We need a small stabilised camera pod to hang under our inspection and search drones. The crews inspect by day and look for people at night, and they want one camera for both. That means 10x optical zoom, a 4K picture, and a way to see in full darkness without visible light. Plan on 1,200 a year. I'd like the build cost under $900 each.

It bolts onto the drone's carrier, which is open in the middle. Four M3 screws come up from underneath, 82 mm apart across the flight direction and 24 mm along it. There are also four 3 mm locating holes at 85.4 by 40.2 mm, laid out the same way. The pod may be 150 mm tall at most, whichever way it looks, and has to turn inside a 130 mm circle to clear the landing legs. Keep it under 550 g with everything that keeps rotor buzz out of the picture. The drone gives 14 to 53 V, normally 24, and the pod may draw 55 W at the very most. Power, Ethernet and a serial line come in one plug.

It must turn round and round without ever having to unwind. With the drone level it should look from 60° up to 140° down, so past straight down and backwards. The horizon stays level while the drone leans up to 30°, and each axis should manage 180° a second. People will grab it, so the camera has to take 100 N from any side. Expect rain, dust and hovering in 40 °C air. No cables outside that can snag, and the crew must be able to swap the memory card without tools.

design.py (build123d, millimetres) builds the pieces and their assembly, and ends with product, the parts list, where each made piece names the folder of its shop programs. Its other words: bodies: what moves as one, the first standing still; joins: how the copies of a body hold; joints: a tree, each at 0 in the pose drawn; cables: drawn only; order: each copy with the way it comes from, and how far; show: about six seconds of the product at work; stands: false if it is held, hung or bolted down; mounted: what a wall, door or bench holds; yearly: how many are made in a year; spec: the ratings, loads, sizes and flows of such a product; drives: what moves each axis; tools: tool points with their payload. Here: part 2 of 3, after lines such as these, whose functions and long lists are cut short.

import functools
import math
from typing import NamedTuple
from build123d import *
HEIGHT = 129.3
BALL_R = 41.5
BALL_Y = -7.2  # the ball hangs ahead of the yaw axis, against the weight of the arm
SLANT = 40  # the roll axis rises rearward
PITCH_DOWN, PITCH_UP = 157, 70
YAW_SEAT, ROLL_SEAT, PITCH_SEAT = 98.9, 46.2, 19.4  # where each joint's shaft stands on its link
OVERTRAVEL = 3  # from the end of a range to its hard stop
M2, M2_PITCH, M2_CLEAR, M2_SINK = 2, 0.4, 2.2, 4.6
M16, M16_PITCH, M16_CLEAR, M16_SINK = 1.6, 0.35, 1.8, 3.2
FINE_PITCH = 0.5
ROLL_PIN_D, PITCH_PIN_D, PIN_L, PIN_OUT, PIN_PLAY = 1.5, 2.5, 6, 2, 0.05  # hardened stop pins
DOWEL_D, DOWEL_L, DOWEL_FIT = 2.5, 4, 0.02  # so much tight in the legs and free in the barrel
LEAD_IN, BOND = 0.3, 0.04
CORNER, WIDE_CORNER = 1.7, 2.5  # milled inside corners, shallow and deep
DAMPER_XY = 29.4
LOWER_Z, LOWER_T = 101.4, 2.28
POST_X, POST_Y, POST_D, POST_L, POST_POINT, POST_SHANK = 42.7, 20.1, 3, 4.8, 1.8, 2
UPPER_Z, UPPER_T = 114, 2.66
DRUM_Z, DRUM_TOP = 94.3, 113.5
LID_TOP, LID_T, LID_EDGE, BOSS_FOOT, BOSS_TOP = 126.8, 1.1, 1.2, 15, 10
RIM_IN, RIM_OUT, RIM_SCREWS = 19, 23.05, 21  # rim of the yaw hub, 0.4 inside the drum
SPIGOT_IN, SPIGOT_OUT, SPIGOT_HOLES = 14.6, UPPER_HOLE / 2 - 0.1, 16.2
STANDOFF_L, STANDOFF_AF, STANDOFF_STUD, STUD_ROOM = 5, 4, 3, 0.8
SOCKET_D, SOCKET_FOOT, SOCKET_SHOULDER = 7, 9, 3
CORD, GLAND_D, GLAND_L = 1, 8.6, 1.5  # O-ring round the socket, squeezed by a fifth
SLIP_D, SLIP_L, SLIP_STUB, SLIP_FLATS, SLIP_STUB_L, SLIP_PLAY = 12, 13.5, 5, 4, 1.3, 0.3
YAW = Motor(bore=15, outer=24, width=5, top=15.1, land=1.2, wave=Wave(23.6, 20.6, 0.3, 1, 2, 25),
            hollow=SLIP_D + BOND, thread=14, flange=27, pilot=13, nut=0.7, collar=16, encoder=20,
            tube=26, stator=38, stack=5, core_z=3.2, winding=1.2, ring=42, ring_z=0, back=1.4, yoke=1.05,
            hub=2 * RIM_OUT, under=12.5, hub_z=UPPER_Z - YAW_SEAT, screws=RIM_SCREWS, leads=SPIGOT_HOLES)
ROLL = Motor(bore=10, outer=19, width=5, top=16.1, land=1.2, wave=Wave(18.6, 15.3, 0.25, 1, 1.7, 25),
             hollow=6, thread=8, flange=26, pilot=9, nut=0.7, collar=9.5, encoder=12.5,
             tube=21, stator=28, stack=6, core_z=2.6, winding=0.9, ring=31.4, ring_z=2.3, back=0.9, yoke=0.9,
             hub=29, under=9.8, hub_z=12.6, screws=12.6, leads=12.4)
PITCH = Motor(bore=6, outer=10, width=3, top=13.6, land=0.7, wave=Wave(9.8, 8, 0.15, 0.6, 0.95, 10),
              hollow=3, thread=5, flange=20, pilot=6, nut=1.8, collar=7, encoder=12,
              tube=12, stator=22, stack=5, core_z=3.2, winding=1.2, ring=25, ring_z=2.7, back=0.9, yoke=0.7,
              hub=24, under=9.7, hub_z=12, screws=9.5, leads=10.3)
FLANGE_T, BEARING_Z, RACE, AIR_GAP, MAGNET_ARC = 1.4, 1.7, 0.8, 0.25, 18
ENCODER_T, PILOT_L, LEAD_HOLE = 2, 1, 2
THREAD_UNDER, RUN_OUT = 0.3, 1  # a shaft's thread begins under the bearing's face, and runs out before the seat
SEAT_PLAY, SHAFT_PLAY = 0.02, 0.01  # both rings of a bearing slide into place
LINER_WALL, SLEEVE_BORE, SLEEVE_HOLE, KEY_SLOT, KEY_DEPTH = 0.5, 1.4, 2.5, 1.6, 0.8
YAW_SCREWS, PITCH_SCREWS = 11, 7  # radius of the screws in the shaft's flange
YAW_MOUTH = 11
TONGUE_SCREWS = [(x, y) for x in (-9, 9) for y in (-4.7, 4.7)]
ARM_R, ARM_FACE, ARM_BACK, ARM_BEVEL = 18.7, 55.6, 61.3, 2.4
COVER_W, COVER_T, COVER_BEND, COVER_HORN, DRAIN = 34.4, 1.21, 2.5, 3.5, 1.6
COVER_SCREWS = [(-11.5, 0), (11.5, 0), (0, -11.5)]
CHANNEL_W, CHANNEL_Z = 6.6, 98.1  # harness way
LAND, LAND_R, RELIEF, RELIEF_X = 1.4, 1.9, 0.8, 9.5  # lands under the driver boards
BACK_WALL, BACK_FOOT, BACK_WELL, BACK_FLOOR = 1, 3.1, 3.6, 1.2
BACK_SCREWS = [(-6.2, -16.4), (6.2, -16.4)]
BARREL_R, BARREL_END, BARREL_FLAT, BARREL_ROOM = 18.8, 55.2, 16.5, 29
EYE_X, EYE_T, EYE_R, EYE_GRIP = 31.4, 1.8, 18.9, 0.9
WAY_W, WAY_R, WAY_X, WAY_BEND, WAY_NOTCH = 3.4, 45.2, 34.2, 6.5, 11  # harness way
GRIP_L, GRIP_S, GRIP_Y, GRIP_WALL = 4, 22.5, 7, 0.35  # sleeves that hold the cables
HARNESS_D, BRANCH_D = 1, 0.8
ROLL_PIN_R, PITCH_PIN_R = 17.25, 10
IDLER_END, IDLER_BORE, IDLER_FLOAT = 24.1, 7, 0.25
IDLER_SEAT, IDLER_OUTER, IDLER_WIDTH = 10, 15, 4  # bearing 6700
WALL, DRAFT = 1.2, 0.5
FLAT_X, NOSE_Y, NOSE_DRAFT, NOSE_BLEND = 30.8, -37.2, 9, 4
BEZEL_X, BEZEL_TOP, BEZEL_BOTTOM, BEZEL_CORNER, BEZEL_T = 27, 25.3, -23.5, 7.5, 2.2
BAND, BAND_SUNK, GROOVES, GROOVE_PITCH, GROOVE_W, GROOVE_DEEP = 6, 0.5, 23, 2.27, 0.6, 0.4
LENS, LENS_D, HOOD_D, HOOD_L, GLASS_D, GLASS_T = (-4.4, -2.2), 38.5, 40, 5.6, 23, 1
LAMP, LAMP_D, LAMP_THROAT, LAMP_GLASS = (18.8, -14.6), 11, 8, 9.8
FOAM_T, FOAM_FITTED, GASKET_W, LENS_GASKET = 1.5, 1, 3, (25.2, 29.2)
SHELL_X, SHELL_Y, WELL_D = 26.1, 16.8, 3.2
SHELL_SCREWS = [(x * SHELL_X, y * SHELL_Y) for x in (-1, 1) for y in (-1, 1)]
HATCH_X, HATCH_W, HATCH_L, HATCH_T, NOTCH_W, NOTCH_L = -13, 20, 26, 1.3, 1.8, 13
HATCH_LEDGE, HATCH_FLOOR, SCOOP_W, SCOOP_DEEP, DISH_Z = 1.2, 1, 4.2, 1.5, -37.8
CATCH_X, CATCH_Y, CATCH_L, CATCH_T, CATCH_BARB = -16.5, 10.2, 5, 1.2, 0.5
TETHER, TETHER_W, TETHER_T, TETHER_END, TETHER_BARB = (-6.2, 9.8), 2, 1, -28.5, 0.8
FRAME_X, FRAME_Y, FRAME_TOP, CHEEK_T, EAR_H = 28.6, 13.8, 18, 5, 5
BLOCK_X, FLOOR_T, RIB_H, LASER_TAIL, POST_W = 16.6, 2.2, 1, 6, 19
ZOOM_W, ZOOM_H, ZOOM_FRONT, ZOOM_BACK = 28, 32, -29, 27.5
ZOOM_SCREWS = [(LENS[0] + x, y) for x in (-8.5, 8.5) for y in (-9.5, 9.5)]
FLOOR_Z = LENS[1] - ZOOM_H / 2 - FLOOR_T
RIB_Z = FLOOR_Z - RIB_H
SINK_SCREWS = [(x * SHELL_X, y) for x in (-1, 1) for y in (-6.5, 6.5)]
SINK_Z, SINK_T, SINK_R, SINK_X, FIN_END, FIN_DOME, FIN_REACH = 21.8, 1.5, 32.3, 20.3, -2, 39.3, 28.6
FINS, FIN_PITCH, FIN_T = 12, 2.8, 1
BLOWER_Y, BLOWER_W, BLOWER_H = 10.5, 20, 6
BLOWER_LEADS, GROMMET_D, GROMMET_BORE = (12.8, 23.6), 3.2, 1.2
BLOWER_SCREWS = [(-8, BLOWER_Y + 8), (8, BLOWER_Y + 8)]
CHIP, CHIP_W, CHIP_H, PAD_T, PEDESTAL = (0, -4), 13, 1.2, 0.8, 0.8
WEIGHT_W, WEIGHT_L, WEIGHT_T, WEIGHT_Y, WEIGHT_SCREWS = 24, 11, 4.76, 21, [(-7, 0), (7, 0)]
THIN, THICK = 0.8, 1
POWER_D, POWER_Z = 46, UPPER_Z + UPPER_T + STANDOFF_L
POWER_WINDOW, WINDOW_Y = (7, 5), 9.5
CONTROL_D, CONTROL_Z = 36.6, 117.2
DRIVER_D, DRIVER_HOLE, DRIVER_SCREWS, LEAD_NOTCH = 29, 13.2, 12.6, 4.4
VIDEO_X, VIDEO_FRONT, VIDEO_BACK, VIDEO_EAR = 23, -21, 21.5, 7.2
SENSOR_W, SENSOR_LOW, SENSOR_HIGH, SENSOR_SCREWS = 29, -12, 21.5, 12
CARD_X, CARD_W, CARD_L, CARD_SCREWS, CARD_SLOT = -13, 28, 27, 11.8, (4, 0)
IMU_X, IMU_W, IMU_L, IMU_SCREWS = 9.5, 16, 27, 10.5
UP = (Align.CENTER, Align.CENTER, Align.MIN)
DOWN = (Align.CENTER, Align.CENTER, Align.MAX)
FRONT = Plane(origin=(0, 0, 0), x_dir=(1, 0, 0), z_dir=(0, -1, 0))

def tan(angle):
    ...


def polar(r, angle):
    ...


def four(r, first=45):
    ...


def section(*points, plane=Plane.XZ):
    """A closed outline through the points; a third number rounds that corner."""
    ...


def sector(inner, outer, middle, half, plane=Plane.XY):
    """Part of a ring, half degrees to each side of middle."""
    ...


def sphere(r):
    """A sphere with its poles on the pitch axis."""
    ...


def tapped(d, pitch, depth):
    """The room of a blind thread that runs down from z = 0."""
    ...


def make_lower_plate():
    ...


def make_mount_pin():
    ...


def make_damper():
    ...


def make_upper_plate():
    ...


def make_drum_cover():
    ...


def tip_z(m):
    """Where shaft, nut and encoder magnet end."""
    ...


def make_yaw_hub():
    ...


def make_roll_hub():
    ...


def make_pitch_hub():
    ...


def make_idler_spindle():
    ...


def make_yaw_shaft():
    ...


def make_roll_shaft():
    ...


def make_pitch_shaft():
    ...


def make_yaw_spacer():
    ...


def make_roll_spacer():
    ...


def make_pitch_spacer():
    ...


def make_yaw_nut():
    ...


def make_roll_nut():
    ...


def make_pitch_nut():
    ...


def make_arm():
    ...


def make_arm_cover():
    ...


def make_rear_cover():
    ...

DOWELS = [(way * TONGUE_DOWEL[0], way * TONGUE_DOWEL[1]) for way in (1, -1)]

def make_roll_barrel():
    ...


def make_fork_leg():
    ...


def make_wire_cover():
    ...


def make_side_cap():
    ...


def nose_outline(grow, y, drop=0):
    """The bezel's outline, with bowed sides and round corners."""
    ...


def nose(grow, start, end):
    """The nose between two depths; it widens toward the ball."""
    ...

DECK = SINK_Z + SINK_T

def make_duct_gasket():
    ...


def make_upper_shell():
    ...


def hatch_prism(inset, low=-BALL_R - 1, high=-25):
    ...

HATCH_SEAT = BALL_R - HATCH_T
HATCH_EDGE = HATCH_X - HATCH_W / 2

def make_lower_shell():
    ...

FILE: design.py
def make_card_hatch():
    behind = math.sqrt((HATCH_SEAT - HATCH_FLOOR) ** 2 - CATCH_Y**2)
    root, tip, inner = behind + HATCH_FLOOR + 1, behind - 2, CATCH_Y - CATCH_T
    (x, y), half = TETHER, TETHER_W / 2
    with BuildPart() as hatch:
        add(hatch_prism(0.15))
        add(sphere(BALL_R), mode=Mode.INTERSECT)
        add(sphere(HATCH_SEAT), mode=Mode.SUBTRACT)
        with Locations((HATCH_EDGE, 0, 0)):  # a fingernail goes in here, and under the edge
            Box(2 * NOTCH_W, NOTCH_L, BALL_R, align=DOWN, mode=Mode.SUBTRACT)
        with BuildPart() as catches:  # two tongues, whose barbs spring in behind the recess's floor
            tongue = [(root, inner), (root, CATCH_Y), (behind, CATCH_Y), (behind - CATCH_BARB, CATCH_Y + CATCH_BARB), (tip, CATCH_Y - 0.4), (tip, inner)]
            for way in (-1, 1):
                revolve(section(*[(r, way * across) for r, across in tongue], plane=Plane.XY), Axis.Y)
            with Locations((CATCH_X, 0, 0)):
                Box(CATCH_L, HATCH_L, BALL_R, align=DOWN, mode=Mode.INTERSECT)
        # a strap with an arrow's head keeps the open hatch on the ball
        foot = -math.sqrt((HATCH_SEAT + HATCH_T / 2) ** 2 - x**2 - y**2)
        side = [(half, foot), (half, TETHER_END), (half + TETHER_BARB, TETHER_END), (0.5, TETHER_END + 3)]
        extrude(section(*[(y + a, z) for a, z in side], *[(y - a, z) for a, z in side[::-1]], plane=Plane.YZ.offset(x)), amount=TETHER_T / 2, both=True)
    return hatch.part


def make_bezel():
    face, rear = FRONT.offset(-NOSE_Y), FRONT.offset(-NOSE_Y - BEZEL_T)
    with BuildPart() as bezel:
        add(nose(-0.08, NOSE_Y, NOSE_Y + BEZEL_T))
        with BuildPart(mode=Mode.SUBTRACT) as band:
            with BuildSketch(face):
                with Locations((0, BEZEL_TOP - BAND - 8)):
                    Rectangle(2 * BALL_R, 20, align=(Align.CENTER, Align.MIN))
            extrude(amount=-BAND_SUNK)
            extrude(nose_outline(0.6, NOSE_Y, drop=BAND + 0.6), amount=-BAND_SUNK, mode=Mode.SUBTRACT)
        with BuildPart(mode=Mode.SUBTRACT) as grooves:
            with BuildSketch(face):
                with Locations((0, BEZEL_TOP - 5)):
                    with GridLocations(GROOVE_PITCH, 0, GROOVES, 1):
                        Rectangle(GROOVE_W, 14)
            extrude(amount=-BAND_SUNK - GROOVE_DEEP)
            extrude(nose_outline(1.1, NOSE_Y, drop=BAND + 0.6), amount=-1, mode=Mode.SUBTRACT)
        with Locations(rear):
            for centre, glass, throat, mouth in ((LENS, HOOD_D, LENS_D - 0.4, LENS_D), (LAMP, LAMP_GLASS, LAMP_THROAT, LAMP_D)):
                with Locations(centre):
                    Cylinder(glass / 2 + 0.1, GLASS_T, align=UP, mode=Mode.SUBTRACT)
                    Cylinder(throat / 2, GLASS_T + 0.3, align=UP, mode=Mode.SUBTRACT)
                with Locations((*centre, GLASS_T + 0.3)):
                    Cone(throat / 2, mouth / 2, BEZEL_T - GLASS_T - 0.3, align=UP, mode=Mode.SUBTRACT)
    return bezel.part


GASKET_SEAT = NOSE_Y + BEZEL_T - ZOOM_FRONT + FOAM_FITTED


def make_lens_hood():
    """A cone and a flight of baffles, behind which the main window is bonded."""
    rim, seat, neck, lip = HOOD_D / 2, GLASS_D / 2 + 0.05, GLASS_D / 2 + 3.1, LENS_GASKET[0] / 2 - 0.1
    baffles = [p for k in range(3) for p in ((14.2 - 1.2 * k, -1.6 - 0.8 * k), (14.2 - 1.2 * k, -2.2 - 0.8 * k))]
    with BuildPart() as hood:
        revolve(section((LENS_D / 2 - 0.2, GLASS_T), (15, -1.6), *baffles, (seat - 1, -4), (seat - 1, GLASS_T - HOOD_L), (seat, GLASS_T - HOOD_L), (seat, -HOOD_L),
                        (lip, -HOOD_L), (lip, GASKET_SEAT), (neck, GASKET_SEAT), (neck, -3.2), (rim - 2, -1.2), (rim - 2, 0), (rim, 0), (rim, GLASS_T)), Axis.Z)
    return hood.part


def make_lens_gasket():
    """It shuts the room between the window and the lens."""
    return ring(*LENS_GASKET, FOAM_T)


def make_balance_weight():
    with BuildPart() as weight:
        with BuildSketch():
            RectangleRounded(WEIGHT_W, WEIGHT_L, 3)
        extrude(amount=WEIGHT_T)
        with Locations(*[(x, y, WEIGHT_T) for x, y in WEIGHT_SCREWS]):
            CounterSinkHole(M2_CLEAR / 2, M2_SINK / 2, counter_sink_angle=90)
    return weight.part


PITCH_STOPS = (180 + SLANT - PITCH_DOWN - OVERTRAVEL, 180 + SLANT + PITCH_UP + OVERTRAVEL)  # where the pin lies, seen from the ball: degrees below the lens
CARD_HOLES = [(CARD_X - CARD_SCREWS, 0), (CARD_X + CARD_SCREWS, 0)]
IMU_HOLES = [(IMU_X, -IMU_SCREWS), (IMU_X, IMU_SCREWS)]
GROOVE_D, STOP_DEPTH = PITCH_PIN_D + 0.4, 2.1
VIDEO_HOLES = [(-SHELL_X, 0), (SHELL_X, 0)]
TAIL_DEPTH, SET_SCREW_Y, SINK_THREAD, RIB_THREAD = 7, 3.5 - FRAME_Y, 5.3, 4
VIDEO_THREAD = 3.6


def make_camera_frame():
    inner, deck, lobe = FRAME_X - CHEEK_T, FLOOR_Z + FLOOR_T, LAMP[0] + LASER_TAIL / 2 + 1.2
    right, left = Plane.YZ.offset(FRAME_X), Plane(origin=(-FRAME_X, 0, 0), x_dir=(0, -1, 0), z_dir=(-1, 0, 0))
    with BuildPart() as frame:
        # the floor has ribs for the boards under it
        r, left_rib, right_rib = WIDE_CORNER, CARD_HOLES[0][0], IMU_X
        ribs = [(-FRAME_X, RIB_Z, 1), (left_rib + 2, RIB_Z), (left_rib + 3.5, FLOOR_Z, r),
                *[p for x in (CARD_HOLES[1][0], right_rib) for p in ((x - 2.8, FLOOR_Z, r), (x - 1.7, RIB_Z), (x + 1.7, RIB_Z), (x + 2.8, FLOOR_Z, r))]]
        cradle = section(*ribs, (lobe, FLOOR_Z, 2), (lobe, -FRAME_Y, r), (FRAME_X, -FRAME_Y), (FRAME_X, FRAME_TOP), (inner, FRAME_TOP),
                         (inner, FRAME_Y, r), (BLOCK_X, FRAME_Y), (BLOCK_X, -8, 4), (LAMP[0] - 4.2, -11, 2), (LAMP[0] - 4.2, deck, r), (-inner, deck, r),
                         (-inner, FRAME_TOP), (-FRAME_X, FRAME_TOP))
        extrude(cradle, amount=FRAME_Y, both=True)
        for way in (-1, 1):  # the cheeks narrow to posts
            relief = [(POST_W / 2, FRAME_TOP), (POST_W / 2, 11, 4), (FRAME_Y, 4.6), (FRAME_Y, FRAME_TOP)]
            extrude(section(*[(way * p[0], *p[1:]) for p in relief], plane=Plane.YZ), amount=FRAME_X, both=True, mode=Mode.SUBTRACT)
        with GridLocations(2 * SHELL_X, 0, 2, 1):  # ears between the shells
            Box(CHEEK_T, 2 * SHELL_Y + 4.6, EAR_H)
        with Locations(right):
            Hole(PITCH.ring / 2 + BOND, FRAME_X - PITCH_SEAT - PITCH.ring_z)
            Hole(PITCH.ring / 2 - 0.7, FRAME_X - PITCH_SEAT)
            Hole(PITCH.pilot / 2, 15)
            with Locations(*four(PITCH_SCREWS)):
                Hole(M2 / 2, 15)
        with Locations(left):
            Hole((IDLER_OUTER + SEAT_PLAY) / 2, IDLER_WIDTH)
            Hole(IDLER_OUTER / 2 - 0.6, CHEEK_T + 1)
        with BuildSketch(left):
            middle = -sum(PITCH_STOPS) / 2
            half = (PITCH_STOPS[1] - PITCH_STOPS[0]) / 2 - math.degrees((GROOVE_D - PITCH_PIN_D) / 2 / PITCH_PIN_R)
            add(sector(PITCH_PIN_R - GROOVE_D / 2, PITCH_PIN_R + GROOVE_D / 2, middle, half))
            with Locations(polar(PITCH_PIN_R, middle - half), polar(PITCH_PIN_R, middle + half)):
                Circle(GROOVE_D / 2)
        extrude(amount=-STOP_DEPTH, mode=Mode.SUBTRACT)
        with Locations(FRONT.offset(FRAME_Y)):
            with Locations(LAMP):
                Hole(LASER_TAIL / 2, TAIL_DEPTH)
        with Locations((LAMP[0], SET_SCREW_Y, FLOOR_Z)):  # set screw of the laser
            Hole(M2 / 2, 4)
        with Locations(*SHELL_SCREWS):
            Hole(M16_CLEAR / 2, EAR_H)
        with Locations(*[(x, y, FRAME_TOP) for x, y in SINK_SCREWS]):
            add(tapped(M2, M2_PITCH, SINK_THREAD), mode=Mode.SUBTRACT)
        with Locations(*[(x, y, FRAME_TOP) for x, y in VIDEO_HOLES]):
            add(tapped(M16, M16_PITCH, VIDEO_THREAD), mode=Mode.SUBTRACT)
        with Locations(*[Pos(x, y, FLOOR_Z) * Rot(180, 0, 0) for x, y in ZOOM_SCREWS]):
            CounterSinkHole(M2_CLEAR / 2, M2_SINK / 2, 3, counter_sink_angle=90)
        with Locations(*[Pos(x, y, RIB_Z) * Rot(180, 0, 0) for x, y in (CARD_HOLES[1], *IMU_HOLES)]):
            Hole(M16 / 2, 4)
        with Locations(Pos(*CARD_HOLES[0], RIB_Z) * Rot(180, 0, 0)):
            add(tapped(M16, M16_PITCH, RIB_THREAD), mode=Mode.SUBTRACT)
    return frame.part


def make_heat_sink():
    """Its feet stand on the frame, whose heat and the lamp's it takes too."""
    with BuildPart() as sink:
        with BuildSketch(Plane.XY.offset(DECK)):
            with GridLocations(FIN_PITCH, 0, FINS, 1):
                with Locations((0, FIN_END)):
                    Rectangle(FIN_T, BALL_R, align=(Align.CENTER, Align.MAX))
            Circle(FIN_REACH, mode=Mode.INTERSECT)
        extrude(amount=FIN_DOME)
        add(sphere(FIN_DOME), mode=Mode.INTERSECT)
        with BuildSketch(Plane.XY.offset(SINK_Z)) as base:
            Circle(SINK_R)
            Rectangle(2 * SINK_X, 2 * SINK_R + 2, mode=Mode.INTERSECT)
            Rectangle(2 * FRAME_X, POST_W)
            fillet(base.vertices().filter_by(lambda v: abs(v.X) > 15), 2.4)
        extrude(amount=SINK_T)
        with BuildSketch(Plane.XY.offset(SINK_Z)):
            with Locations(*SINK_SCREWS):
                Circle(2.2)
        extrude(amount=FRAME_TOP - SINK_Z)
        with BuildSketch(Plane.XY.offset(SINK_Z)):
            with Locations(CHIP):
                RectangleRounded(CHIP_W + 1, CHIP_W + 1, 1)
            with Locations(*BLOWER_SCREWS):
                Circle(2)
        extrude(amount=-PEDESTAL)
        with Locations(*SINK_SCREWS):
            Hole(M2_CLEAR / 2)
        with Locations(*BLOWER_SCREWS):
            Hole(M16 / 2)
        with Locations(BLOWER_LEADS):
            Hole(GROMMET_D / 2)
    return sink.part


# ================================================================ Circuit boards


def board(outline, thickness, holes, d):
    with BuildPart() as laminate:
        extrude(outline, amount=thickness)
        with Locations(*holes):
            Hole(d / 2)
    return laminate.part


def round_outline(d, leads):
    """A disc, notched for the motor's leads."""
    with BuildSketch() as outline:
        Circle(d / 2)
        with Locations((0, 0.8 - leads)):
            RectangleRounded(LEAD_NOTCH, 10, 1, align=(Align.CENTER, Align.MAX), mode=Mode.SUBTRACT)
    return outline.sketch


DRIVER_HOLES = [(-DRIVER_SCREWS, 0), (DRIVER_SCREWS, 0)]
SENSOR_HOLES = [(-SENSOR_SCREWS, 0), (SENSOR_SCREWS, 0)]
CONTROL_HOLES = [polar(SPIGOT_HOLES, a) for a in (0, 180)]


def make_power_board():
    with BuildSketch() as outline:
        Circle(POWER_D / 2 + 0.3)
        with Locations((0, WINDOW_Y)):  # two leads come up here, to sockets on the top
            RectangleRounded(*POWER_WINDOW, 1.5, mode=Mode.SUBTRACT)
    return board(outline.sketch, THICK, four(RIM_SCREWS), M2_CLEAR)


def make_controller_board():
    with BuildSketch() as outline:
        add(round_outline(CONTROL_D, YAW.leads))
        # this slot keeps the slip ring's stub from turning, by its flats, and leaves it free to centre itself
        RectangleRounded(SLIP_FLATS + 2 * SLIP_PLAY, SLIP_STUB + 2 * SLIP_PLAY, 1, mode=Mode.SUBTRACT)
    return board(outline.sketch, THIN, CONTROL_HOLES, M16_CLEAR)


def make_driver_board():
    with BuildSketch() as outline:
        add(round_outline(DRIVER_D, PITCH.leads))
        Circle(DRIVER_HOLE / 2, mode=Mode.SUBTRACT)
    return board(outline.sketch, THIN, DRIVER_HOLES, M16_CLEAR)


def make_video_board():
    with BuildSketch() as outline:
        with Locations((0, (VIDEO_FRONT + VIDEO_BACK) / 2)):
            Rectangle(2 * VIDEO_X, VIDEO_BACK - VIDEO_FRONT)
        Rectangle(2 * FRAME_X + 0.4, VIDEO_EAR)
        fillet(outline.vertices(), 2)
    return board(outline.sketch, THICK, VIDEO_HOLES, M16_CLEAR)


def make_sensor_board():
    with BuildSketch() as outline:
        with Locations((0, (SENSOR_LOW + SENSOR_HIGH) / 2)):
            RectangleRounded(SENSOR_W, SENSOR_HIGH - SENSOR_LOW, 3)
    return board(outline.sketch, THICK, SENSOR_HOLES, M16_CLEAR)


def make_card_board():
    with BuildSketch() as outline:
        RectangleRounded(CARD_W, CARD_L, 2)
    return board(outline.sketch, THIN, [(-CARD_SCREWS, 0), (CARD_SCREWS, 0)], M16_CLEAR)


def make_inertial_board():
    with BuildSketch() as outline:
        RectangleRounded(IMU_W, IMU_L, 2)
    return board(outline.sketch, THIN, [(0, -IMU_SCREWS), (0, IMU_SCREWS)], M16_CLEAR)


# ================================================================ Bought parts


def ring(inner, outer, height, z=0):
    with BuildPart() as piece:
        with BuildSketch(Plane.XY.offset(z)):
            Circle(outer / 2)
            Circle(inner / 2, mode=Mode.SUBTRACT)
        extrude(amount=height)
    return piece.part


def make_inner_ring(bore, width):
    return ring(bore, bore + 2 * RACE, width)


def make_outer_ring(bore, outside, width):
    """With its balls and shields."""
    with BuildPart() as outer:
        add(ring(outside - 2 * RACE, outside, width))
        add(ring(bore + 2 * RACE + 0.1, outside - RACE, width - 0.4, 0.2))
    return outer.part


def make_wave_washer(wave):
    """Three waves, at their fitted height."""
    swing = (wave.fitted - wave.sheet) / 2
    rims = [Edge.make_spline([(*polar(d / 2, a), swing + polar(swing, 3 * a)[0]) for a in range(0, 360, 10)], periodic=True) for d in (wave.bore, wave.outer)]
    with BuildPart() as washer:
        extrude(Face.make_surface_from_curves(*rims), amount=wave.sheet, dir=(0, 0, 1))
    return washer.part


def make_stator(m):
    """Twelve wound teeth."""
    root, tip = m.tube / 2 + m.back, m.stator / 2 - 0.6
    with BuildPart() as stator:
        add(ring(m.tube, 2 * root, m.stack, m.core_z))
        with Locations((0, 0, m.core_z + m.stack / 2)):
            with PolarLocations((root + tip) / 2, 12):
                Box(tip - root - 0.3, 0.47 * root, m.stack + 2 * m.winding)
                Box(tip - root + 0.6, 0.2 * root, m.stack)
        for k in range(12):
            extrude(sector(tip, m.stator / 2, 30 * k, 12, Plane.XY.offset(m.core_z)), amount=m.stack)
    return stator.part


def make_magnet_ring(m):
    """Fourteen magnets, N42SH, in a steel yoke."""
    yoke = m.ring / 2 - m.yoke
    with BuildPart() as rotor:
        add(ring(2 * yoke, m.ring, m.core_z + m.stack + 0.3 - m.ring_z, m.ring_z))
        for k in range(14):
            extrude(sector(m.stator / 2 + AIR_GAP, yoke + 0.1, 360 / 14 * k, MAGNET_ARC / 2, Plane.XY.offset(m.core_z)), amount=m.stack)
    return rotor.part


def make_encoder_ring(m):
    with BuildPart() as magnet:
        add(ring(m.collar, m.encoder, ENCODER_T))
        fillet(magnet.edges().filter_by(GeomType.CIRCLE), 0.2)
    return magnet.part


def make_sleeve(length):
    """It guards a motor's leads in the hub."""
    return ring(SLEEVE_BORE, LEAD_HOLE - BOND, length)


def grip_size(d):
    """Bore and outside of the sleeve that holds a cable of two such cores."""
    return 2 * d + 0.1, 2 * (d + GRIP_WALL) + 0.1


def make_grip_sleeve(d):
    bore, outside = grip_size(d)
    return ring(bore, outside - BOND, GRIP_L)


def make_liner(bore, length):
    """It guards the harness where it twists."""
    return ring(bore - 2 * LINER_WALL, bore - BOND, length)


def make_slip_ring_body():
    """The capsule turns with the yaw shaft."""
    with BuildPart() as capsule:
        Cylinder(SLIP_D / 2, SLIP_L, align=UP)
        with Locations((0, 0, 1)):
            Cylinder(SLIP_STUB / 2 + 0.1, SLIP_L, align=UP, mode=Mode.SUBTRACT)
    return capsule.part


def make_slip_ring_rotor():
    """Its stub has two flats, and stands still with the head."""
    with BuildPart() as rotor:
        with Locations((0, 0, 1.2)):
            Cylinder(SLIP_STUB / 2, SLIP_L + SLIP_STUB_L - 1.2, align=UP)
        with Locations((0, 0, SLIP_L)):
            with GridLocations(SLIP_FLATS + 2, 0, 2, 1):
                Box(2, SLIP_STUB, SLIP_STUB_L, align=UP, mode=Mode.SUBTRACT)
    return rotor.part


def make_o_ring():
    with BuildPart() as seal:
        Torus((SOCKET_D + CORD) / 2, CORD / 2)
    return seal.part


def make_socket():
    height = HEIGHT - POWER_Z - THICK
    with BuildPart() as socket:
        Cylinder(SOCKET_FOOT / 2, SOCKET_SHOULDER, align=UP)
        Cylinder(SOCKET_D / 2, height, align=UP)
        with Locations((0, 0, height)):
            add(ring(4.4, 5.8, 3.5, -3.5), mode=Mode.SUBTRACT)
            with Locations((0, 2.9)):
                Box(1, 0.6, 3.5, align=DOWN, mode=Mode.SUBTRACT)  # keyway
            with PolarLocations(1.5, 8):
                Cylinder(0.3, 3, align=DOWN, mode=Mode.SUBTRACT)
    return socket.part


def make_standoff():
    with BuildPart() as standoff:
        with BuildSketch():
            RegularPolygon(STANDOFF_AF / 2, 6, major_radius=False)
        extrude(amount=STANDOFF_L)
        with Locations((0, 0, STANDOFF_L)):
            Cylinder(M2 / 2, 3.5, align=DOWN, mode=Mode.SUBTRACT)
        Cylinder(M2 / 2, STANDOFF_STUD, align=DOWN)
    return standoff.part


ZOOM_THREAD = 6
ZOOM_TAPS = [*[(x - LENS[0], y) for x, y in ZOOM_SCREWS], *[(x, y + WEIGHT_Y) for x, y in WEIGHT_SCREWS]]


def make_zoom_block():
    """About the optical axis, which is y."""
    y = ZOOM_FRONT
    with BuildPart() as zoom:
        with Locations((0, -FRAME_Y - 1, 0)):
            Box(ZOOM_W, ZOOM_BACK + FRAME_Y + 1, ZOOM_H, align=(Align.CENTER, Align.MIN, Align.CENTER))
        chamfer(zoom.edges().filter_by(Axis.Y), 1.5)
        barrel = section((0, y + 9), (2, y + 9), (2, y + 7.5), (4.5, y + 7), (4.5, y + 5), (7, y + 4.5), (7, y + 3), (9.5, y + 2.5), (9.5, y + 1), (12, y + 0.5),
                         (12, y), (15, y), (15, -FRAME_Y), (0, -FRAME_Y), plane=Plane.XY)
        revolve(barrel, Axis.Y)
        with Locations((ZOOM_W / 2 - 0.5, 3, 8), (ZOOM_W / 2 - 0.5, 16, -7)):  # zoom and focus steppers
            Cylinder(3.5, 12, rotation=(90, 0, 0))
        with Locations(Plane.XZ.offset(-ZOOM_BACK)):
            Box(19, 21, 5, mode=Mode.SUBTRACT)  # room for the sensor
            with Locations(*SENSOR_HOLES):
                Cylinder(M16 / 2, 2 * ZOOM_THREAD, mode=Mode.SUBTRACT)
        with Locations(*[(x, y, -ZOOM_H / 2) for x, y in ZOOM_TAPS]):
            Cylinder(M2 / 2, ZOOM_THREAD, align=UP, mode=Mode.SUBTRACT)
    return zoom.part


def domed_window(d, crown, dome):
    """Both faces have one curve, so that it doesn't focus. Its brim lies on z = 0."""
    with BuildPart() as window:
        with BuildSketch(Plane.XZ):
            with BuildLine():
                Line((0, crown), (0, crown + GLASS_T))
                Polyline((dome / 2, 0), (d / 2, 0), (d / 2, GLASS_T), (dome / 2, GLASS_T))
                for z in (0, GLASS_T):
                    TangentArc((0, z + crown), (dome / 2, z), tangent=(1, 0))
            make_face()
        revolve(axis=Axis.Z)
    return window.part


def make_main_window():
    return domed_window(GLASS_D, 2, GLASS_D - 2.2)


def make_lamp_window():
    return domed_window(LAMP_GLASS, 1, LAMP_THROAT - 0.3)


def make_laser():
    """Its shoulder lies on z = 0, and it shines toward +z."""
    tail, end = LASER_TAIL / 2 - 0.03, -NOSE_Y - BEZEL_T - FRAME_Y - 0.8
    with BuildPart() as laser:
        revolve(section((0, -6), (tail - LEAD_IN, -6), (tail, LEAD_IN - 6), (tail, 0), (3.6, 0), (3.6, 7.5), (5, 8), (5, end), (3.8, end), (3.8, end - 1), (0, end - 1)), Axis.Z)
    return laser.part


def make_blower():
    with BuildPart() as blower:
        with BuildSketch():
            RectangleRounded(BLOWER_W, BLOWER_W, 1.5)
        extrude(amount=BLOWER_H)
        with BuildSketch(Plane.XY.offset(0.8)):
            Circle(8.3)
            Rectangle(15, BLOWER_W, align=(Align.CENTER, Align.MAX))
        extrude(amount=BLOWER_H - 1.4, mode=Mode.SUBTRACT)
        with Locations((0, 0, BLOWER_H)):
            Cylinder(6.5, 2, mode=Mode.SUBTRACT)
        Cylinder(3.5, BLOWER_H - 1, align=UP)
        with PolarLocations(5.3, 11):
            Box(4.4, 0.4, BLOWER_H - 1.5, align=UP)
        with Locations(*[(x, y - BLOWER_Y) for x, y in BLOWER_SCREWS]):
            Hole(M16_CLEAR / 2)
    return blower.part


def slab(width, height):
    with BuildPart() as block:
        Box(width, width, height, align=UP)
    return block.part


def make_countersunk_screw(d, length, head):
    sink = (head - d) / 2
    with BuildPart() as screw:
        revolve(section((0, -length), (0.4 * d, -length), (d / 2, 0.1 * d - length), (d / 2, -sink), (head / 2, 0), (0, 0)), Axis.Z)
        with BuildSketch():
            RegularPolygon(0.32 * d, 6, major_radius=False)
        extrude(amount=-0.44 * d, mode=Mode.SUBTRACT)
    return screw.part


def make_pan_screw(d, length):
    high = 0.8 * d
    with BuildPart() as screw:
        revolve(section((0, -length), (0.38 * d, -length), (d / 2, 0.12 * d - length), (d / 2, 0), (d, 0), (d, 0.45 * high), (0.6 * d, high), (0, high)), Axis.Z)
        with Locations((0, 0, high)):
            with PolarLocations(0, 2, angular_range=180):
                Box(d, 0.25 * d, 0.6 * high, align=DOWN, mode=Mode.SUBTRACT)
    return screw.part


def make_cap_screw(d, length, head):
    with BuildPart() as screw:
        revolve(section((0, -length), (0.38 * d, -length), (d / 2, 0.12 * d - length), (d / 2, 0), (head / 2, 0), (head / 2, 0.9 * d), (head / 2 - 0.1, d), (0, d)), Axis.Z)
        with BuildSketch(Plane.XY.offset(d)):
            RegularPolygon(0.75, 6, major_radius=False)
        extrude(amount=-0.55 * d, mode=Mode.SUBTRACT)
    return screw.part


def make_set_screw(d, length):
    with BuildPart() as screw:
        revolve(section((0, -length), (0.38 * d, -length), (d / 2, 0.12 * d - length), (d / 2, 0), (0, 0)), Axis.Z)
        with BuildSketch():
            RegularPolygon(0.45, 6, major_radius=False)
        extrude(amount=-1.2, mode=Mode.SUBTRACT)
    return screw.part


def make_pin(d, length):
    with BuildPart() as pin:
        Cylinder(d / 2, length, align=UP)
        chamfer(pin.edges().filter_by(GeomType.CIRCLE), 0.15)
    return pin.part


# ================================================================ Places

BALL = Pos(0, BALL_Y, BALL_R)
FORK = BALL * Rot(SLANT - 90, 0, 0)
DRUM = Pos(0, 0, DRUM_Z)
HALF_TURN, FLIP = Rot(0, 0, 180), Rot(180, 0, 0)
LEGS = [FORK, FORK * HALF_TURN]
RIGHT_EYE, LEFT_EYE = (leg * Plane.YZ.location for leg in LEGS)
YAW_AT, ROLL_AT = Pos(0, 0, YAW_SEAT), FORK * Pos(0, 0, ROLL_SEAT)
PITCH_AT, IDLER_AT = RIGHT_EYE * Pos(0, 0, PITCH_SEAT), LEFT_EYE * Pos(0, 0, PITCH_SEAT)
PITCH_SHAFT_AT = BALL * Plane.YZ.location * Pos(0, 0, PITCH_SEAT)
IDLER_BEARING_AT = LEFT_EYE * Pos(0, 0, FRAME_X - IDLER_WIDTH)
ROLL_PIN_AT = FORK * Pos(0, ROLL_PIN_R, BARREL_END + PIN_OUT - PIN_L)
PITCH_PIN_AT = IDLER_AT * Pos(0, PITCH_PIN_R, PITCH.under - PIN_OUT)
PLATE_TOP = UPPER_Z + UPPER_T
EYE_TOP = EYE_X + EYE_T
SLIP_AT = YAW_AT * Pos(0, 0, tip_z(YAW) - SLIP_L)
DRIVERS = [FORK * Pos(0, 0, ARM_BACK + LAND) * HALF_TURN, RIGHT_EYE * Pos(0, 0, EYE_TOP + LAND)]
ZOOM_AT = BALL * Pos(LENS[0], 0, LENS[1])
SENSOR_AT = ZOOM_AT * Pos(0, ZOOM_BACK + THICK, 0) * FRONT.location
WEIGHT_AT = ZOOM_AT * Pos(0, WEIGHT_Y, -ZOOM_H / 2) * FLIP
VIDEO_AT = BALL * Pos(0, 0, FRAME_TOP)
CARD_AT, IMU_AT = (BALL * Pos(x, 0, RIB_Z) * FLIP for x in (CARD_X, IMU_X))
BLOWER_AT = BALL * Pos(0, BLOWER_Y, DECK)
GLASS_AT = BALL * Pos(0, NOSE_Y + BEZEL_T, 0) * FRONT.location
SLEEVE_L = {YAW: 5.8, ROLL: 5, PITCH: 4}
LINERS = {"Yaw": (YAW_MOUTH, 5), "Roll": (ROLL.hollow, 19), "Idler": (IDLER_BORE, 9)}  # bore and length
BRANCH_GRIP_X, HARNESS_GRIP_X = (WAY_X - grip_size(d)[1] / 2 for d in (BRANCH_D, HARNESS_D))  # in the legs
FRAME_GRIP_X = CHEEK_T - FRAME_X + grip_size(HARNESS_D)[1] / 2  # on the left cheek


def seats(m, at):
    return [at * Pos(0, 0, z) for z in (BEARING_Z, m.top - m.width)]


def between_bearings(m):
    return Pos(0, 0, BEARING_Z + m.width)


def encoder_seat(m):
    return Pos(0, 0, m.top + m.nut)


def lead_hole(m):
    return Pos(0, -m.leads, m.under)


def at_each(place, points, z, turn=Pos()):
    return [place * Pos(x, y, z) * turn for x, y in points]


if __name__ == "__main__":
    mount_pin, damper, standoff, insert = make_mount_pin(), make_damper(), make_standoff(), ring(M16, 2.6, 3, -3)
    leg, wire_cover, cap, driver = make_fork_leg(), make_wire_cover(), make_side_cap(), make_driver_board()
    inner = {m: make_inner_ring(m.bore, m.width) for m in (YAW, ROLL, PITCH)}
    outer = {m: make_outer_ring(m.bore, m.outer, m.width) for m in (YAW, ROLL, PITCH)}
    dowel, harness_sleeve = make_pin(DOWEL_D, DOWEL_L), make_grip_sleeve(HARNESS_D)
    sunk = {length: make_countersunk_screw(M2, length, 4.48) for length in (4, 5, 6, 8, 10)}
    small_sunk = make_countersunk_screw(M16, 4, 3)
    pan = {length: make_pan_screw(M16, length) for length in (3, 4, 8)}
    sink_screw, shell_screw = make_pan_screw(M2, 8), make_cap_screw(M16, 10, 3)
    corners = [(x, y) for x in (-1, 1) for y in (-1, 1)]
    HOME, FLUSH = Pos(), 0.06  # a countersunk head lies this far under its face
    assembly = Compound(children=[
        Pos(0, 0, LOWER_Z) * make_lower_plate(),  # Lower plate-1
        *[Pos(x * POST_X, y * POST_Y, LOWER_Z) * mount_pin for x, y in corners],  # Mount pin
        *[Pos(x * DAMPER_XY, y * DAMPER_XY, (UPPER_Z + LOWER_Z + LOWER_T) / 2) * damper for x, y in corners],  # Damper
        Pos(0, 0, UPPER_Z) * make_upper_plate(),  # Upper plate-1
        Pos(0, 0, PLATE_TOP) * make_drum_cover(),  # Drum cover-1

        *[at * sunk[8] for at in at_each(HOME, four(RIM_SCREWS), LID_TOP - FLUSH)],  # Screw M2x8
        *[at * standoff for at in at_each(HOME, four(RIM_SCREWS), PLATE_TOP)],  # Standoff
        Pos(0, 0, POWER_Z) * make_power_board(),  # Power board-1
        Pos(0, 0, POWER_Z + THICK) * make_socket(),  # Socket-1
        Pos(0, 0, LID_TOP - LID_T + GLAND_L - CORD / 2) * make_o_ring(),  # O-ring-1
        SLIP_AT * make_slip_ring_body(),  # Slip ring body-1
        SLIP_AT * make_slip_ring_rotor(),  # Slip ring rotor-1
        *[at * sunk[6] for at in at_each(HOME, four(RIM_SCREWS, 0), PLATE_TOP - FLUSH)],  # Screw M2x6
        Pos(0, 0, CONTROL_Z) * make_controller_board(),  # Controller board-1
        *[at * pan[3] for at in at_each(HOME, CONTROL_HOLES, CONTROL_Z + THIN)],  # Screw M1.6x3
        YAW_AT * make_yaw_hub(),  # Yaw hub-1
        YAW_AT * make_stator(YAW),  # Yaw stator-1
        YAW_AT * lead_hole(YAW) * make_sleeve(SLEEVE_L[YAW]),  # Yaw sleeve-1
        *[at * outer[YAW] for at in seats(YAW, YAW_AT)],  # Yaw bearing outer
        *[at * inner[YAW] for at in seats(YAW, YAW_AT)],  # Yaw bearing inner
        YAW_AT * between_bearings(YAW) * make_wave_washer(YAW.wave),  # Yaw wave washer-1
        YAW_AT * between_bearings(YAW) * make_yaw_spacer(),  # Yaw spacer-1
        YAW_AT * make_yaw_shaft(),  # Yaw shaft-1
        YAW_AT * Pos(0, 0, -PILOT_L) * make_liner(*LINERS["Yaw"]),  # Yaw liner-1
        YAW_AT * Pos(0, 0, YAW.top) * make_yaw_nut(),  # Yaw nut-1
        YAW_AT * encoder_seat(YAW) * make_encoder_ring(YAW),  # Yaw encoder ring-1
        YAW_AT * make_magnet_ring(YAW),  # Yaw rotor-1
        *[at * sunk[4] for at in at_each(YAW_AT, four(YAW_SCREWS), FLANGE_T - FLUSH)],  # Screw M2x4
        DRUM * make_arm(),  # Arm-1
        DRUM * make_arm_cover(),  # Arm cover-1
        *[at * small_sunk for at in at_each(DRUM, COVER_SCREWS, 0.1, FLIP)],  # Sunk screw M1.6x4
        FORK * Pos(0, 0, ARM_BACK) * make_rear_cover(),  # Rear cover-1
        *[at * pan[4] for at in at_each(FORK, BACK_SCREWS, ARM_BACK + BACK_FLOOR)],  # Screw M1.6x4
        *[at * driver for at in DRIVERS],  # Driver board
        *[at * pan[3] for place in DRIVERS for at in at_each(place, DRIVER_HOLES, THIN)],  # Screw M1.6x3
        *[at * small_sunk for at in at_each(FORK, four(ROLL.screws), ARM_BACK - RELIEF - 0.1)],  # Sunk screw M1.6x4
        ROLL_AT * HALF_TURN * make_roll_hub(),  # Roll hub-1
        ROLL_AT * make_stator(ROLL),  # Roll stator-1
        ROLL_AT * HALF_TURN * lead_hole(ROLL) * make_sleeve(SLEEVE_L[ROLL]),  # Roll sleeve-1
        *[at * outer[ROLL] for at in seats(ROLL, ROLL_AT)],  # Roll bearing outer
        *[at * inner[ROLL] for at in seats(ROLL, ROLL_AT)],  # Roll bearing inner
        ROLL_AT * between_bearings(ROLL) * make_wave_washer(ROLL.wave),  # Roll wave washer-1
        ROLL_AT * between_bearings(ROLL) * make_roll_spacer(),  # Roll spacer-1
        ROLL_AT * make_roll_shaft(),  # Roll shaft-1
        ROLL_AT * make_liner(*LINERS["Roll"]),  # Roll liner-1
        ROLL_AT * Pos(0, 0, ROLL.top) * make_roll_nut(),  # Roll nut-1
        ROLL_AT * encoder_seat(ROLL) * make_encoder_ring(ROLL),  # Roll encoder ring-1
        ROLL_AT * make_magnet_ring(ROLL),  # Roll rotor-1
        *[at * sunk[5] for at in at_each(ROLL_AT, TONGUE_SCREWS, FLANGE_T - FLUSH)],  # Screw M2x5
        FORK * make_roll_barrel(),  # Roll barrel-1
        ROLL_PIN_AT * make_pin(ROLL_PIN_D, PIN_L),  # Roll stop pin-1
        *[at * leg for at in LEGS],  # Fork leg
        *[at * dowel for at in at_each(FORK, DOWELS, ROLL_SEAT - 0.1 - DOWEL_L)],  # Dowel
        *[at * wire_cover for at in LEGS],  # Wire cover
        LEGS[0] * Pos(BRANCH_GRIP_X, 0, GRIP_S) * make_grip_sleeve(BRANCH_D),  # Branch sleeve-1
        LEGS[1] * Pos(HARNESS_GRIP_X, 0, GRIP_S) * harness_sleeve,  # Harness sleeve-1
        BALL * Pos(FRAME_GRIP_X, GRIP_Y + GRIP_L, 0) * FRONT.location * harness_sleeve,  # Harness sleeve-2
        *[at * cap for at in (RIGHT_EYE, LEFT_EYE)],  # Side cap
        *[at * sunk[4] for eye in (RIGHT_EYE, LEFT_EYE) for at in at_each(eye, four(PITCH.screws), EYE_TOP - FLUSH)],  # Screw M2x4
        IDLER_AT * make_idler_spindle(),  # Idler spindle-1
        IDLER_BEARING_AT * make_outer_ring(IDLER_SEAT, IDLER_OUTER, IDLER_WIDTH),  # Idler bearing outer-1
        IDLER_BEARING_AT * make_inner_ring(IDLER_SEAT, IDLER_WIDTH),  # Idler bearing inner-1
        LEFT_EYE * Pos(0, 0, IDLER_END) * make_liner(*LINERS["Idler"]),  # Idler liner-1
        PITCH_PIN_AT * make_pin(PITCH_PIN_D, PIN_L),  # Pitch stop pin-1
        PITCH_AT * make_pitch_hub(),  # Pitch hub-1
        PITCH_AT * make_stator(PITCH),  # Pitch stator-1
        PITCH_AT * lead_hole(PITCH) * make_sleeve(SLEEVE_L[PITCH]),  # Pitch sleeve-1
        *[at * outer[PITCH] for at in seats(PITCH, PITCH_AT)],  # Pitch bearing outer
        *[at * inner[PITCH] for at in seats(PITCH, PITCH_AT)],  # Pitch bearing inner
        PITCH_AT * between_bearings(PITCH) * make_wave_washer(PITCH.wave),  # Pitch wave washer-1
        PITCH_SHAFT_AT * between_bearings(PITCH) * make_pitch_spacer(),  # Pitch spacer-1
        PITCH_SHAFT_AT * make_pitch_shaft(),  # Pitch shaft-1
        PITCH_SHAFT_AT * Pos(0, 0, PITCH.top) * make_pitch_nut(),  # Pitch nut-1
        PITCH_SHAFT_AT * encoder_seat(PITCH) * make_encoder_ring(PITCH),  # Pitch encoder ring-1
        PITCH_SHAFT_AT * make_magnet_ring(PITCH),  # Pitch rotor-1
        *[at * sunk[4] for at in at_each(PITCH_SHAFT_AT, four(PITCH_SCREWS), FLANGE_T - FLUSH)],  # Screw M2x4
        BALL * make_camera_frame(),  # Camera frame-1
        ZOOM_AT * make_zoom_block(),  # Zoom block-1
        WEIGHT_AT * make_balance_weight(),  # Balance weight-1
        *[at * sunk[10] for at in at_each(WEIGHT_AT, WEIGHT_SCREWS, WEIGHT_T - FLUSH)],  # Screw M2x10
        *[at * sunk[6] for at in at_each(BALL, ZOOM_SCREWS, FLOOR_Z + FLUSH, FLIP)],  # Screw M2x6
        SENSOR_AT * make_sensor_board(),  # Sensor board-1
        *[at * pan[4] for at in at_each(SENSOR_AT, SENSOR_HOLES, 0, FLIP)],  # Screw M1.6x4
        BALL * Pos(LAMP[0], -FRAME_Y, LAMP[1]) * FRONT.location * make_laser(),  # Laser-1
        BALL * Pos(LAMP[0], SET_SCREW_Y, LAMP[1] - LASER_TAIL / 2 + 0.03 - 3) * FLIP * make_set_screw(M2, 3),  # Set screw-1
        CARD_AT * make_card_board(),  # Card board-1
        IMU_AT * make_inertial_board(),  # Inertial board-1
        *[at * pan[3] for at in at_each(BALL, CARD_HOLES + IMU_HOLES, RIB_Z - THIN, FLIP)],  # Screw M1.6x3
        VIDEO_AT * make_video_board(),  # Video board-1
        *[at * pan[4] for at in at_each(VIDEO_AT, VIDEO_HOLES, THICK)],  # Screw M1.6x4
        VIDEO_AT * Pos(*CHIP, THICK) * slab(CHIP_W, CHIP_H),  # Video processor-1
        VIDEO_AT * Pos(*CHIP, THICK + CHIP_H) * slab(CHIP_W, PAD_T),  # Thermal pad-1
        BALL * make_heat_sink(),  # Heat sink-1
        BALL * Pos(0, 0, DECK) * make_duct_gasket(),  # Duct gasket-1
        BALL * Pos(*BLOWER_LEADS, SINK_Z) * ring(GROMMET_BORE, GROMMET_D - BOND, SINK_T),  # Blower sleeve-1
        *[at * sink_screw for at in at_each(BALL, SINK_SCREWS, DECK)],  # Pan screw M2x8
        BLOWER_AT * make_blower(),  # Blower-1
        *[at * pan[8] for at in at_each(BALL, BLOWER_SCREWS, DECK + BLOWER_H)],  # Screw M1.6x8
        BALL * make_lower_shell(),  # Lower shell-1
        BALL * make_upper_shell(),  # Upper shell-1
        *[at * insert for at in at_each(BALL, SHELL_SCREWS, EAR_H / 2, FLIP)],  # Insert
        *[at * shell_screw for at in at_each(BALL, SHELL_SCREWS, -EAR_H / 2 - WALL, FLIP)],  # Shell screw
        BALL * make_card_hatch(),  # Card hatch-1
        BALL * make_bezel(),  # Bezel-1
        GLASS_AT * Pos(*LENS) * make_lens_hood(),  # Lens hood-1
        GLASS_AT * Pos(*LENS, GASKET_SEAT - FOAM_T) * make_lens_gasket(),  # Lens gasket-1
        GLASS_AT * Pos(*LENS, -HOOD_L) * make_main_window(),  # Main window-1
        GLASS_AT * Pos(*LAMP) * make_lamp_window(),  # Lamp window-1
    ])


# ================================================================ Product


def copies(name, *numbers):
    return [f"{name}-{n}" for n in numbers]


def span(name, first, last):
    return copies(name, *range(first, last + 1))


def made(folder, material, finish, **more):
    return {"folder": folder, "material": material, "finish": finish, **more}


def unit(name, material, finish, grams, **more):
    return {"bought": name, "material": material, "finish": finish, "grams": grams, **more}


def thread(male, d, pitch, start, end):
    return {"male": male, "d": d, "pitch": pitch, "from": list(start), "to": list(end)}


def shaft_thread(m):
    return [thread(True, m.thread, FINE_PITCH, (0, 0, m.top - THREAD_UNDER), (0, 0, tip_z(m)))]


def sleeving(bore, outside, length, grams=0.01):
    return unit(f"silicone sleeving {outside:g} x {bore:g}, {length} long", "silicone", "white rubber", grams)


def ball_bearing(name, sizes, grams):
    return {f"{name} bearing {part}": unit("ball bearing {} x {} x {}, shielded".format(*sizes), "bearing steel", "steel", mass) for part, mass in zip(("outer", "inner"), grams)}


TORQUES = {"Yaw": (0.06, 0.12), "Roll": (0.04, 0.075), "Pitch": (0.025, 0.045)}  # N m: continuous, and at 1 A


def joint_pieces(name, m, grams):
    motor = f"frameless gimbal motor {m.stator} x {m.stack}, 12 slots, 14 poles, 12 V 1 A, {TORQUES[name][0]} N m"
    wave = "wave washer {0.outer} x {0.bore} x {0.sheet}, {0.free} high when free, {0.newtons} N at {0.fitted}".format(m.wave)
    return {
        f"{name} hub": made(f"{name.lower()}_hub", ALU, BLACK),
        f"{name} shaft": made(f"{name.lower()}_shaft", HARD_ALU, "aluminium", threads=shaft_thread(m)),
        f"{name} spacer": made(f"{name.lower()}_spacer", HARD_ALU, "aluminium"),
        f"{name} nut": made(f"{name.lower()}_nut", "brass C360", "brass", threads=[thread(False, m.thread, FINE_PITCH, (0, 0, 0), (0, 0, m.nut + ENCODER_T))]),
        f"{name} stator": unit(motor, "electrical steel and copper", "copper", grams[0]),
        f"{name} rotor": unit(motor, "steel and neodymium", "nickel", grams[1]),
        **ball_bearing(name, (m.bore, m.outer, m.width), grams[2:4]),
        f"{name} wave washer": unit(wave, "spring steel", "blackened steel", grams[4]),
        f"{name} encoder ring": unit(f"ring magnet {m.encoder} x {m.collar} x {ENCODER_T}, magnetised across, neodymium", "neodymium magnet", "nickel", grams[5]),
        f"{name} sleeve": sleeving(SLEEVE_BORE, LEAD_HOLE, SLEEVE_L[m]),
    }


def point(place, *xyz):
    return (place * Pos(*xyz)).position


def cable(d, finish, *corners):
    """Straight runs between corners (body, point), joined by bends of a little over three diameters."""
    ways = [(b[1] - a[1]).normalized() for a, b in zip(corners, corners[1:])]
    through = [[corners[0][0], corners[0][1], ways[0]]]
    for (body, at), before, after in zip(corners[1:-1], ways, ways[1:]):
        setback = 3.3 * d * tan(before.get_angle(after) / 2)
        through += [[body, at - before * setback, before], [body, at + after * setback, after]]
    through.append([corners[-1][0], corners[-1][1], ways[-1]])
    return {"d": d, "finish": finish, "through": [[body, [round(v, 3) for v in at], [round(v, 4) for v in way]] for body, at, way in through]}


def on(body, place, *points):
    return [(body, point(place, *p)) for p in points]


def pair(d, route, colours=("red", "black")):
    """Two cores side by side; route gives the corners of a core that lies so far from the middle."""
    return [cable(d, f"{colour} rubber", *route(way * d / 2)) for way, colour in zip((-1, 1), colours)]


def down_the_arm(lane):
    """From the slip ring's capsule, under the drum and through the arm to the roll driver."""
    z, plug = (CHANNEL_Z + DRUM_Z + COVER_T) / 2, DRIVER_PLUGS["in"][1]
    return [*on("arm", SLIP_AT, (lane, 0, 0)), *on("arm", Pos(), (lane, 0, z), (lane, 20, z)),
            *on("arm", DRIVERS[0], (lane, 17.4, -1.2), (lane, 14.4, THIN + PLUG_H), (lane, plug, THIN + PLUG_H))]


def round_the_fork(name, leg, lane):
    """From the roll driver, through the roll shaft and along a leg's harness way."""
    (x, y), r = DRIVER_PLUGS[name], WAY_R - 1.1
    return [*on("arm", DRIVERS[0], (x + lane, y, THIN + PLUG_H)), *on("arm", FORK, (-math.copysign(0.6, x) - lane, 0, BACK_RUN)),
            *on("fork", leg, (0.6, lane, r), *[(polar(r, a)[0], lane, polar(r, a)[1]) for a in (76, 64, 53)])]


def harness(lane):
    """Down the left leg, round a loop under the cap that winds up like a clock spring as the ball pitches, and through the idler to the video board."""
    x, y = VIDEO_PLUGS["harness"]
    loop = [(LOOP_X + lane, *polar(r, angle)[::-1]) for r, angle in LOOP]
    return [*round_the_fork("ball", LEGS[1], lane), *on("fork", LEGS[1], (HARNESS_GRIP_X, lane, 29.4), (HARNESS_GRIP_X, lane, 20), (LOOP_X + lane, lane / 2, 14.8), *loop, (LOOP_X + lane, -lane, 0)),
            *on("ball", BALL, (FRAME_GRIP_X, 0, lane), (FRAME_GRIP_X, FRAME_Y + 1, lane), (x + lane, VIDEO_BACK + 2.5, 2), (x + lane, VIDEO_BACK + 2.5, PLUG_Z + 0.3), (x + lane, y, PLUG_Z))]


def pitch_branch(lane):
    """Down the right leg to the pitch driver."""
    x = EYE_TOP + LAND + THIN + PLUG_H
    return [*round_the_fork("pitch", LEGS[0], lane),
            *on("fork", LEGS[0], (BRANCH_GRIP_X, lane, 29.4), (BRANCH_GRIP_X, lane, 20.5), (x, lane, 15.4), (x, lane, DRIVER_PLUGS["in"][1]))]


def motor_leads(body, place, m, board_z):
    """Three phases from the windings, through hub and link, to the plug beside the board's notch."""
    z, start = board_z + THIN + PLUG_H, m.core_z + m.stack + m.winding
    return [cable(PHASE_D, f"{colour} rubber", *on(body, place, (x, y - m.leads, start), (x, y - m.leads, z - x), (MOTOR_PLUG, y - MOTOR_PLUG_Y[m], z - x)))
            for colour, (x, y) in zip(("red", "yellow", "blue"), [polar(0.3, a) for a in (0, 120, 240)])]


def through_window(name, *start):
    """Up through the power board's window, to a socket on its top."""
    (x, y), z = HEAD_PLUGS[name], POWER_Z + THICK + PLUG_H
    return lambda a: on("head", Pos(a, 0, 0), *start, (x / 2, WINDOW_Y + 2, z), (x, y, z))


def round_the_edge(name, *start):
    """Up past the video board's front or rear edge, to a socket on its top."""
    x, y = VIDEO_PLUGS[name]
    return on("ball", BALL, *start, (*start[-1][:2], PLUG_Z), (x, y, PLUG_Z))


def from_under_floor(name, place, plug, x, y):
    start = point(BALL.inverse() * place, *plug, THIN + PLUG_H)
    return round_the_edge(name, tuple(start), (x, y, start.Z))


def flex(corners):
    """Its two halves: supply and signals, and their return."""
    return [cable(FLEX_T, "#b5651d plastic", *[(body, at + X * way * FLEX_T) for body, at in corners]) for way in (-1, 1)]


# Sockets on the boards: x, y in the board's own frame; a lead leaves its plug PLUG_H over the board
MOTOR_PLUG, MOTOR_PLUG_Y, PLUG_H = 4.6, {YAW: 14.4, ROLL: 9.6, PITCH: 9.6}, 0.9
DRIVER_PLUGS = {"in": (0, 11), "ball": (4.6, 9.4), "pitch": (-4.6, 9.4)}
HEAD_PLUGS = {"slip ring": (3.2, 14.8), "controller": (-3.2, 14.8)}
VIDEO_PLUGS = {"harness": (-19.7, 18), "card": (-19.3, -18), "inertial": (19.3, 18), "laser": (LAMP[0], -18), "zoom": (6, -18), "sensor": (-3.6, 18), "blower": (BLOWER_LEADS[0], 20)}
CONTROL_PLUG, SENSOR_PLUG, CARD_PLUG, IMU_PLUG = (-7, 1), (0, 18.7), (-7, 10), (5.4, -9.6)
PLUG_Z = FRAME_TOP + THICK + PLUG_H
PHASE_D, FLEX_T, BACK_RUN, LOOP_X = 0.5, 0.3, 68, 35.9
LOOP = [*[(14.1 - 0.45 * k, 35 + 40 * k) for k in range(9)], (10, 35), (8.5, 68), (5.2, 90)]  # radius and angle

ALU, HARD_ALU, SHEET_ALU, STAINLESS = "aluminium 6061-T6", "aluminium 7075-T6", "aluminium 5052-H32", "stainless steel 303"
GREY, DARK, BLACK = "#b4b7b5 paint", "#303032 paint", "#1c1c1e anodised"
X, Y, Z = Vector(1, 0, 0), Vector(0, 1, 0), Vector(0, 0, 1)
S = Vector(0, *polar(1, SLANT))


def put(names, way, travel=20):
    return {"put": [names] if isinstance(names, str) else names, "from": list(way), "travel": travel}


def bearing(name, k):
    return [f"{name} bearing outer-{k}", f"{name} bearing inner-{k}"]


def hub_groups(name, way):
    return [{"group": f"{name} hub", "steps": [{"put": [f"{name} hub-1"]}, put(f"{name} sleeve-1", way), put(f"{name} stator-1", -way), put(bearing(name, 2), way)]},
            {"group": f"{name} nut", "steps": [{"put": [f"{name} nut-1"]}, put(f"{name} encoder ring-1", way)]}]


def hub_steps(name, way):
    """The nut is tightened solid, on inner rings and spacer; the wave washer alone sets the preload."""
    return [put(bearing(name, 1), way), put(f"{name} spacer-1", way), put(f"{name} wave washer-1", way), put(f"@{name} hub", way, 25), put(f"@{name} nut", way)]


product = {
    "name": "Spherical three-axis zoom camera pod",
    "yearly": 1200,
    "pieces": {
        "Lower plate": made("lower_plate", SHEET_ALU, DARK),
        "Mount pin": made("mount_pin", STAINLESS, "blackened steel"),
        "Damper": made("damper", "silicone", "#262628 rubber"),
        "Upper plate": made("upper_plate", ALU, DARK),
        "Drum cover": made("drum_cover", ALU, GREY),
        **joint_pieces("Yaw", YAW, (18, 10, 5.8, 1.6, 0.25, 1.7)),
        **joint_pieces("Roll", ROLL, (11, 6.2, 4.2, 1.1, 0.17, 0.8)),
        **joint_pieces("Pitch", PITCH, (9, 4.2, 0.5, 0.2, 0.03, 1.1)),
        **ball_bearing("Idler", (IDLER_SEAT, IDLER_OUTER, IDLER_WIDTH), (1.3, 0.6)),
        "Arm": made("arm", HARD_ALU, GREY),
        "Arm cover": made("arm_cover", SHEET_ALU, GREY),
        "Rear cover": made("rear_cover", "PC-ABS", GREY),
        "Roll barrel": made("roll_barrel", HARD_ALU, GREY),
        "Fork leg": made("fork_leg", HARD_ALU, GREY),
        "Wire cover": made("wire_cover", SHEET_ALU, BLACK),
        "Side cap": made("side_cap", "PC-ABS", GREY),
        "Idler spindle": made("idler_spindle", STAINLESS, "stainless steel"),
        "Balance weight": made("balance_weight", "brass C260", "brass"),
        "Camera frame": made("camera_frame", ALU, BLACK),
        "Heat sink": made("heat_sink", "aluminium 6063-T6", BLACK),
        "Upper shell": made("upper_shell", "PC-ABS", GREY),
        "Lower shell": made("lower_shell", "PC-ABS", GREY),
        "Card hatch": made("card_hatch", "TPU", "#b4b7b5 plastic"),
        "Bezel": made("bezel", "PC", "#2e2e30 plastic"),
        "Lens hood": made("lens_hood", ALU, "#45434b anodised"),
        "Duct gasket": made("duct_gasket", "foam", "black rubber"),  # both of closed cells, sticky on one side
        "Lens gasket": made("lens_gasket", "foam", "black rubber"),
        **{f"{name} board": made(f"{name.lower()}_board", "FR4", "green plastic") for name in ("Power", "Controller", "Driver", "Video", "Sensor", "Card", "Inertial")},
        "Slip ring body": unit("capsule slip ring 12 mm, 12 ways, 1.5 A a way, gold contacts", "plastic", "black plastic", 4),
        "Slip ring rotor": unit("capsule slip ring 12 mm, 12 ways, 1.5 A a way, gold contacts", "plastic", "gold", 1),
        "Socket": unit("round board socket 7 mm, 8 ways, keyed, potted, 60 V 4 A", "brass", "nickel", 1.5),
        "O-ring": {"bought": f"ORING {SOCKET_D}x{CORD}"},
        "Zoom block": unit("10x zoom lens 4.8 to 48 mm, with zoom, focus and iris steppers, two home sensors and day-night filter, 5 V", "glass-filled plastic", "#17171a plastic", 48, threads=[
            *[thread(False, M2, M2_PITCH, (x, y, -ZOOM_H / 2), (x, y, ZOOM_THREAD - ZOOM_H / 2)) for x, y in ZOOM_TAPS],
            *[thread(False, M16, M16_PITCH, (x, ZOOM_BACK, z), (x, ZOOM_BACK - ZOOM_THREAD, z)) for x, z in SENSOR_HOLES]]),
        "Main window": unit("coated glass window 23 mm, domed", "glass", "#101a18 glass", 1.05),
        "Lamp window": unit("infrared-passing glass window 9.8 mm, domed", "glass", "#0c0c0e plastic", 0.2),
        **{f"{name} liner": unit(f"nylon tube {d} x {LINER_WALL}, {length} long", "PA6", "white plastic", 0.1) for name, (d, length) in LINERS.items()},
        "Blower sleeve": sleeving(GROMMET_BORE, GROMMET_D, SINK_T),
        "Branch sleeve": sleeving(*grip_size(BRANCH_D), GRIP_L),
        "Harness sleeve": sleeving(*grip_size(HARNESS_D), GRIP_L),
        "Laser": unit("infrared laser lamp module 850 nm 0.8 W, 8 degrees, 5 V, with driver", "aluminium", BLACK, 5),
        "Blower": unit("blower 20 x 20 x 6, potted motor, 5 V 0.4 W", "PBT", "black plastic", 2.5),
        "Video processor": unit("4K video processor with memory, BGA 13 x 13, 2.5 W", "epoxy", "black plastic", 0.5),
        "Thermal pad": unit("thermal pad 13 x 13 x 1, 6 W/mK", "silicone", "#7fa3c8 rubber", 0.5),
        "Standoff": unit("male-female hexagon standoff M2 x 5 + 3, 4 across flats, brass", "brass", "brass", 0.58, threads=[
            thread(True, M2, M2_PITCH, (0, 0, -0.6), (0, 0, -STANDOFF_STUD)), thread(False, M2, M2_PITCH, (0, 0, STANDOFF_L), (0, 0, 1.5))]),
        **{f"Screw M2x{n}": {"bought": f"ISO10642 M2x{n}"} for n in (4, 5, 6, 8, 10)},
        **{f"Screw M1.6x{n}": {"bought": f"ISO7045 M1.6x{n}"} for n in (3, 4, 8)},
        "Sunk screw M1.6x4": unit("countersunk screw ISO 7046 M1.6 x 4", "stainless steel", "stainless steel", 0.1, threads=[
            thread(True, M16, M16_PITCH, (0, 0, -0.7), (0, 0, -4))]),
        "Pan screw M2x8": {"bought": "ISO7045 M2x8"},
        "Shell screw": {"bought": "ISO4762 M1.6x10"},
        "Set screw": {"bought": "ISO4026 M2x3"},
        "Insert": {"bought": "INSERT M1.6x3"},
        "Dowel": unit(f"hardened dowel pin {DOWEL_D} x {DOWEL_L}", "hardened steel", "steel", 0.15),
        **{f"{name} stop pin": unit(f"hardened dowel pin ISO 8734 {d} x {PIN_L}", "hardened steel", "steel", grams)
           for name, d, grams in (("Roll", ROLL_PIN_D, 0.08), ("Pitch", PITCH_PIN_D, 0.23))},
    },
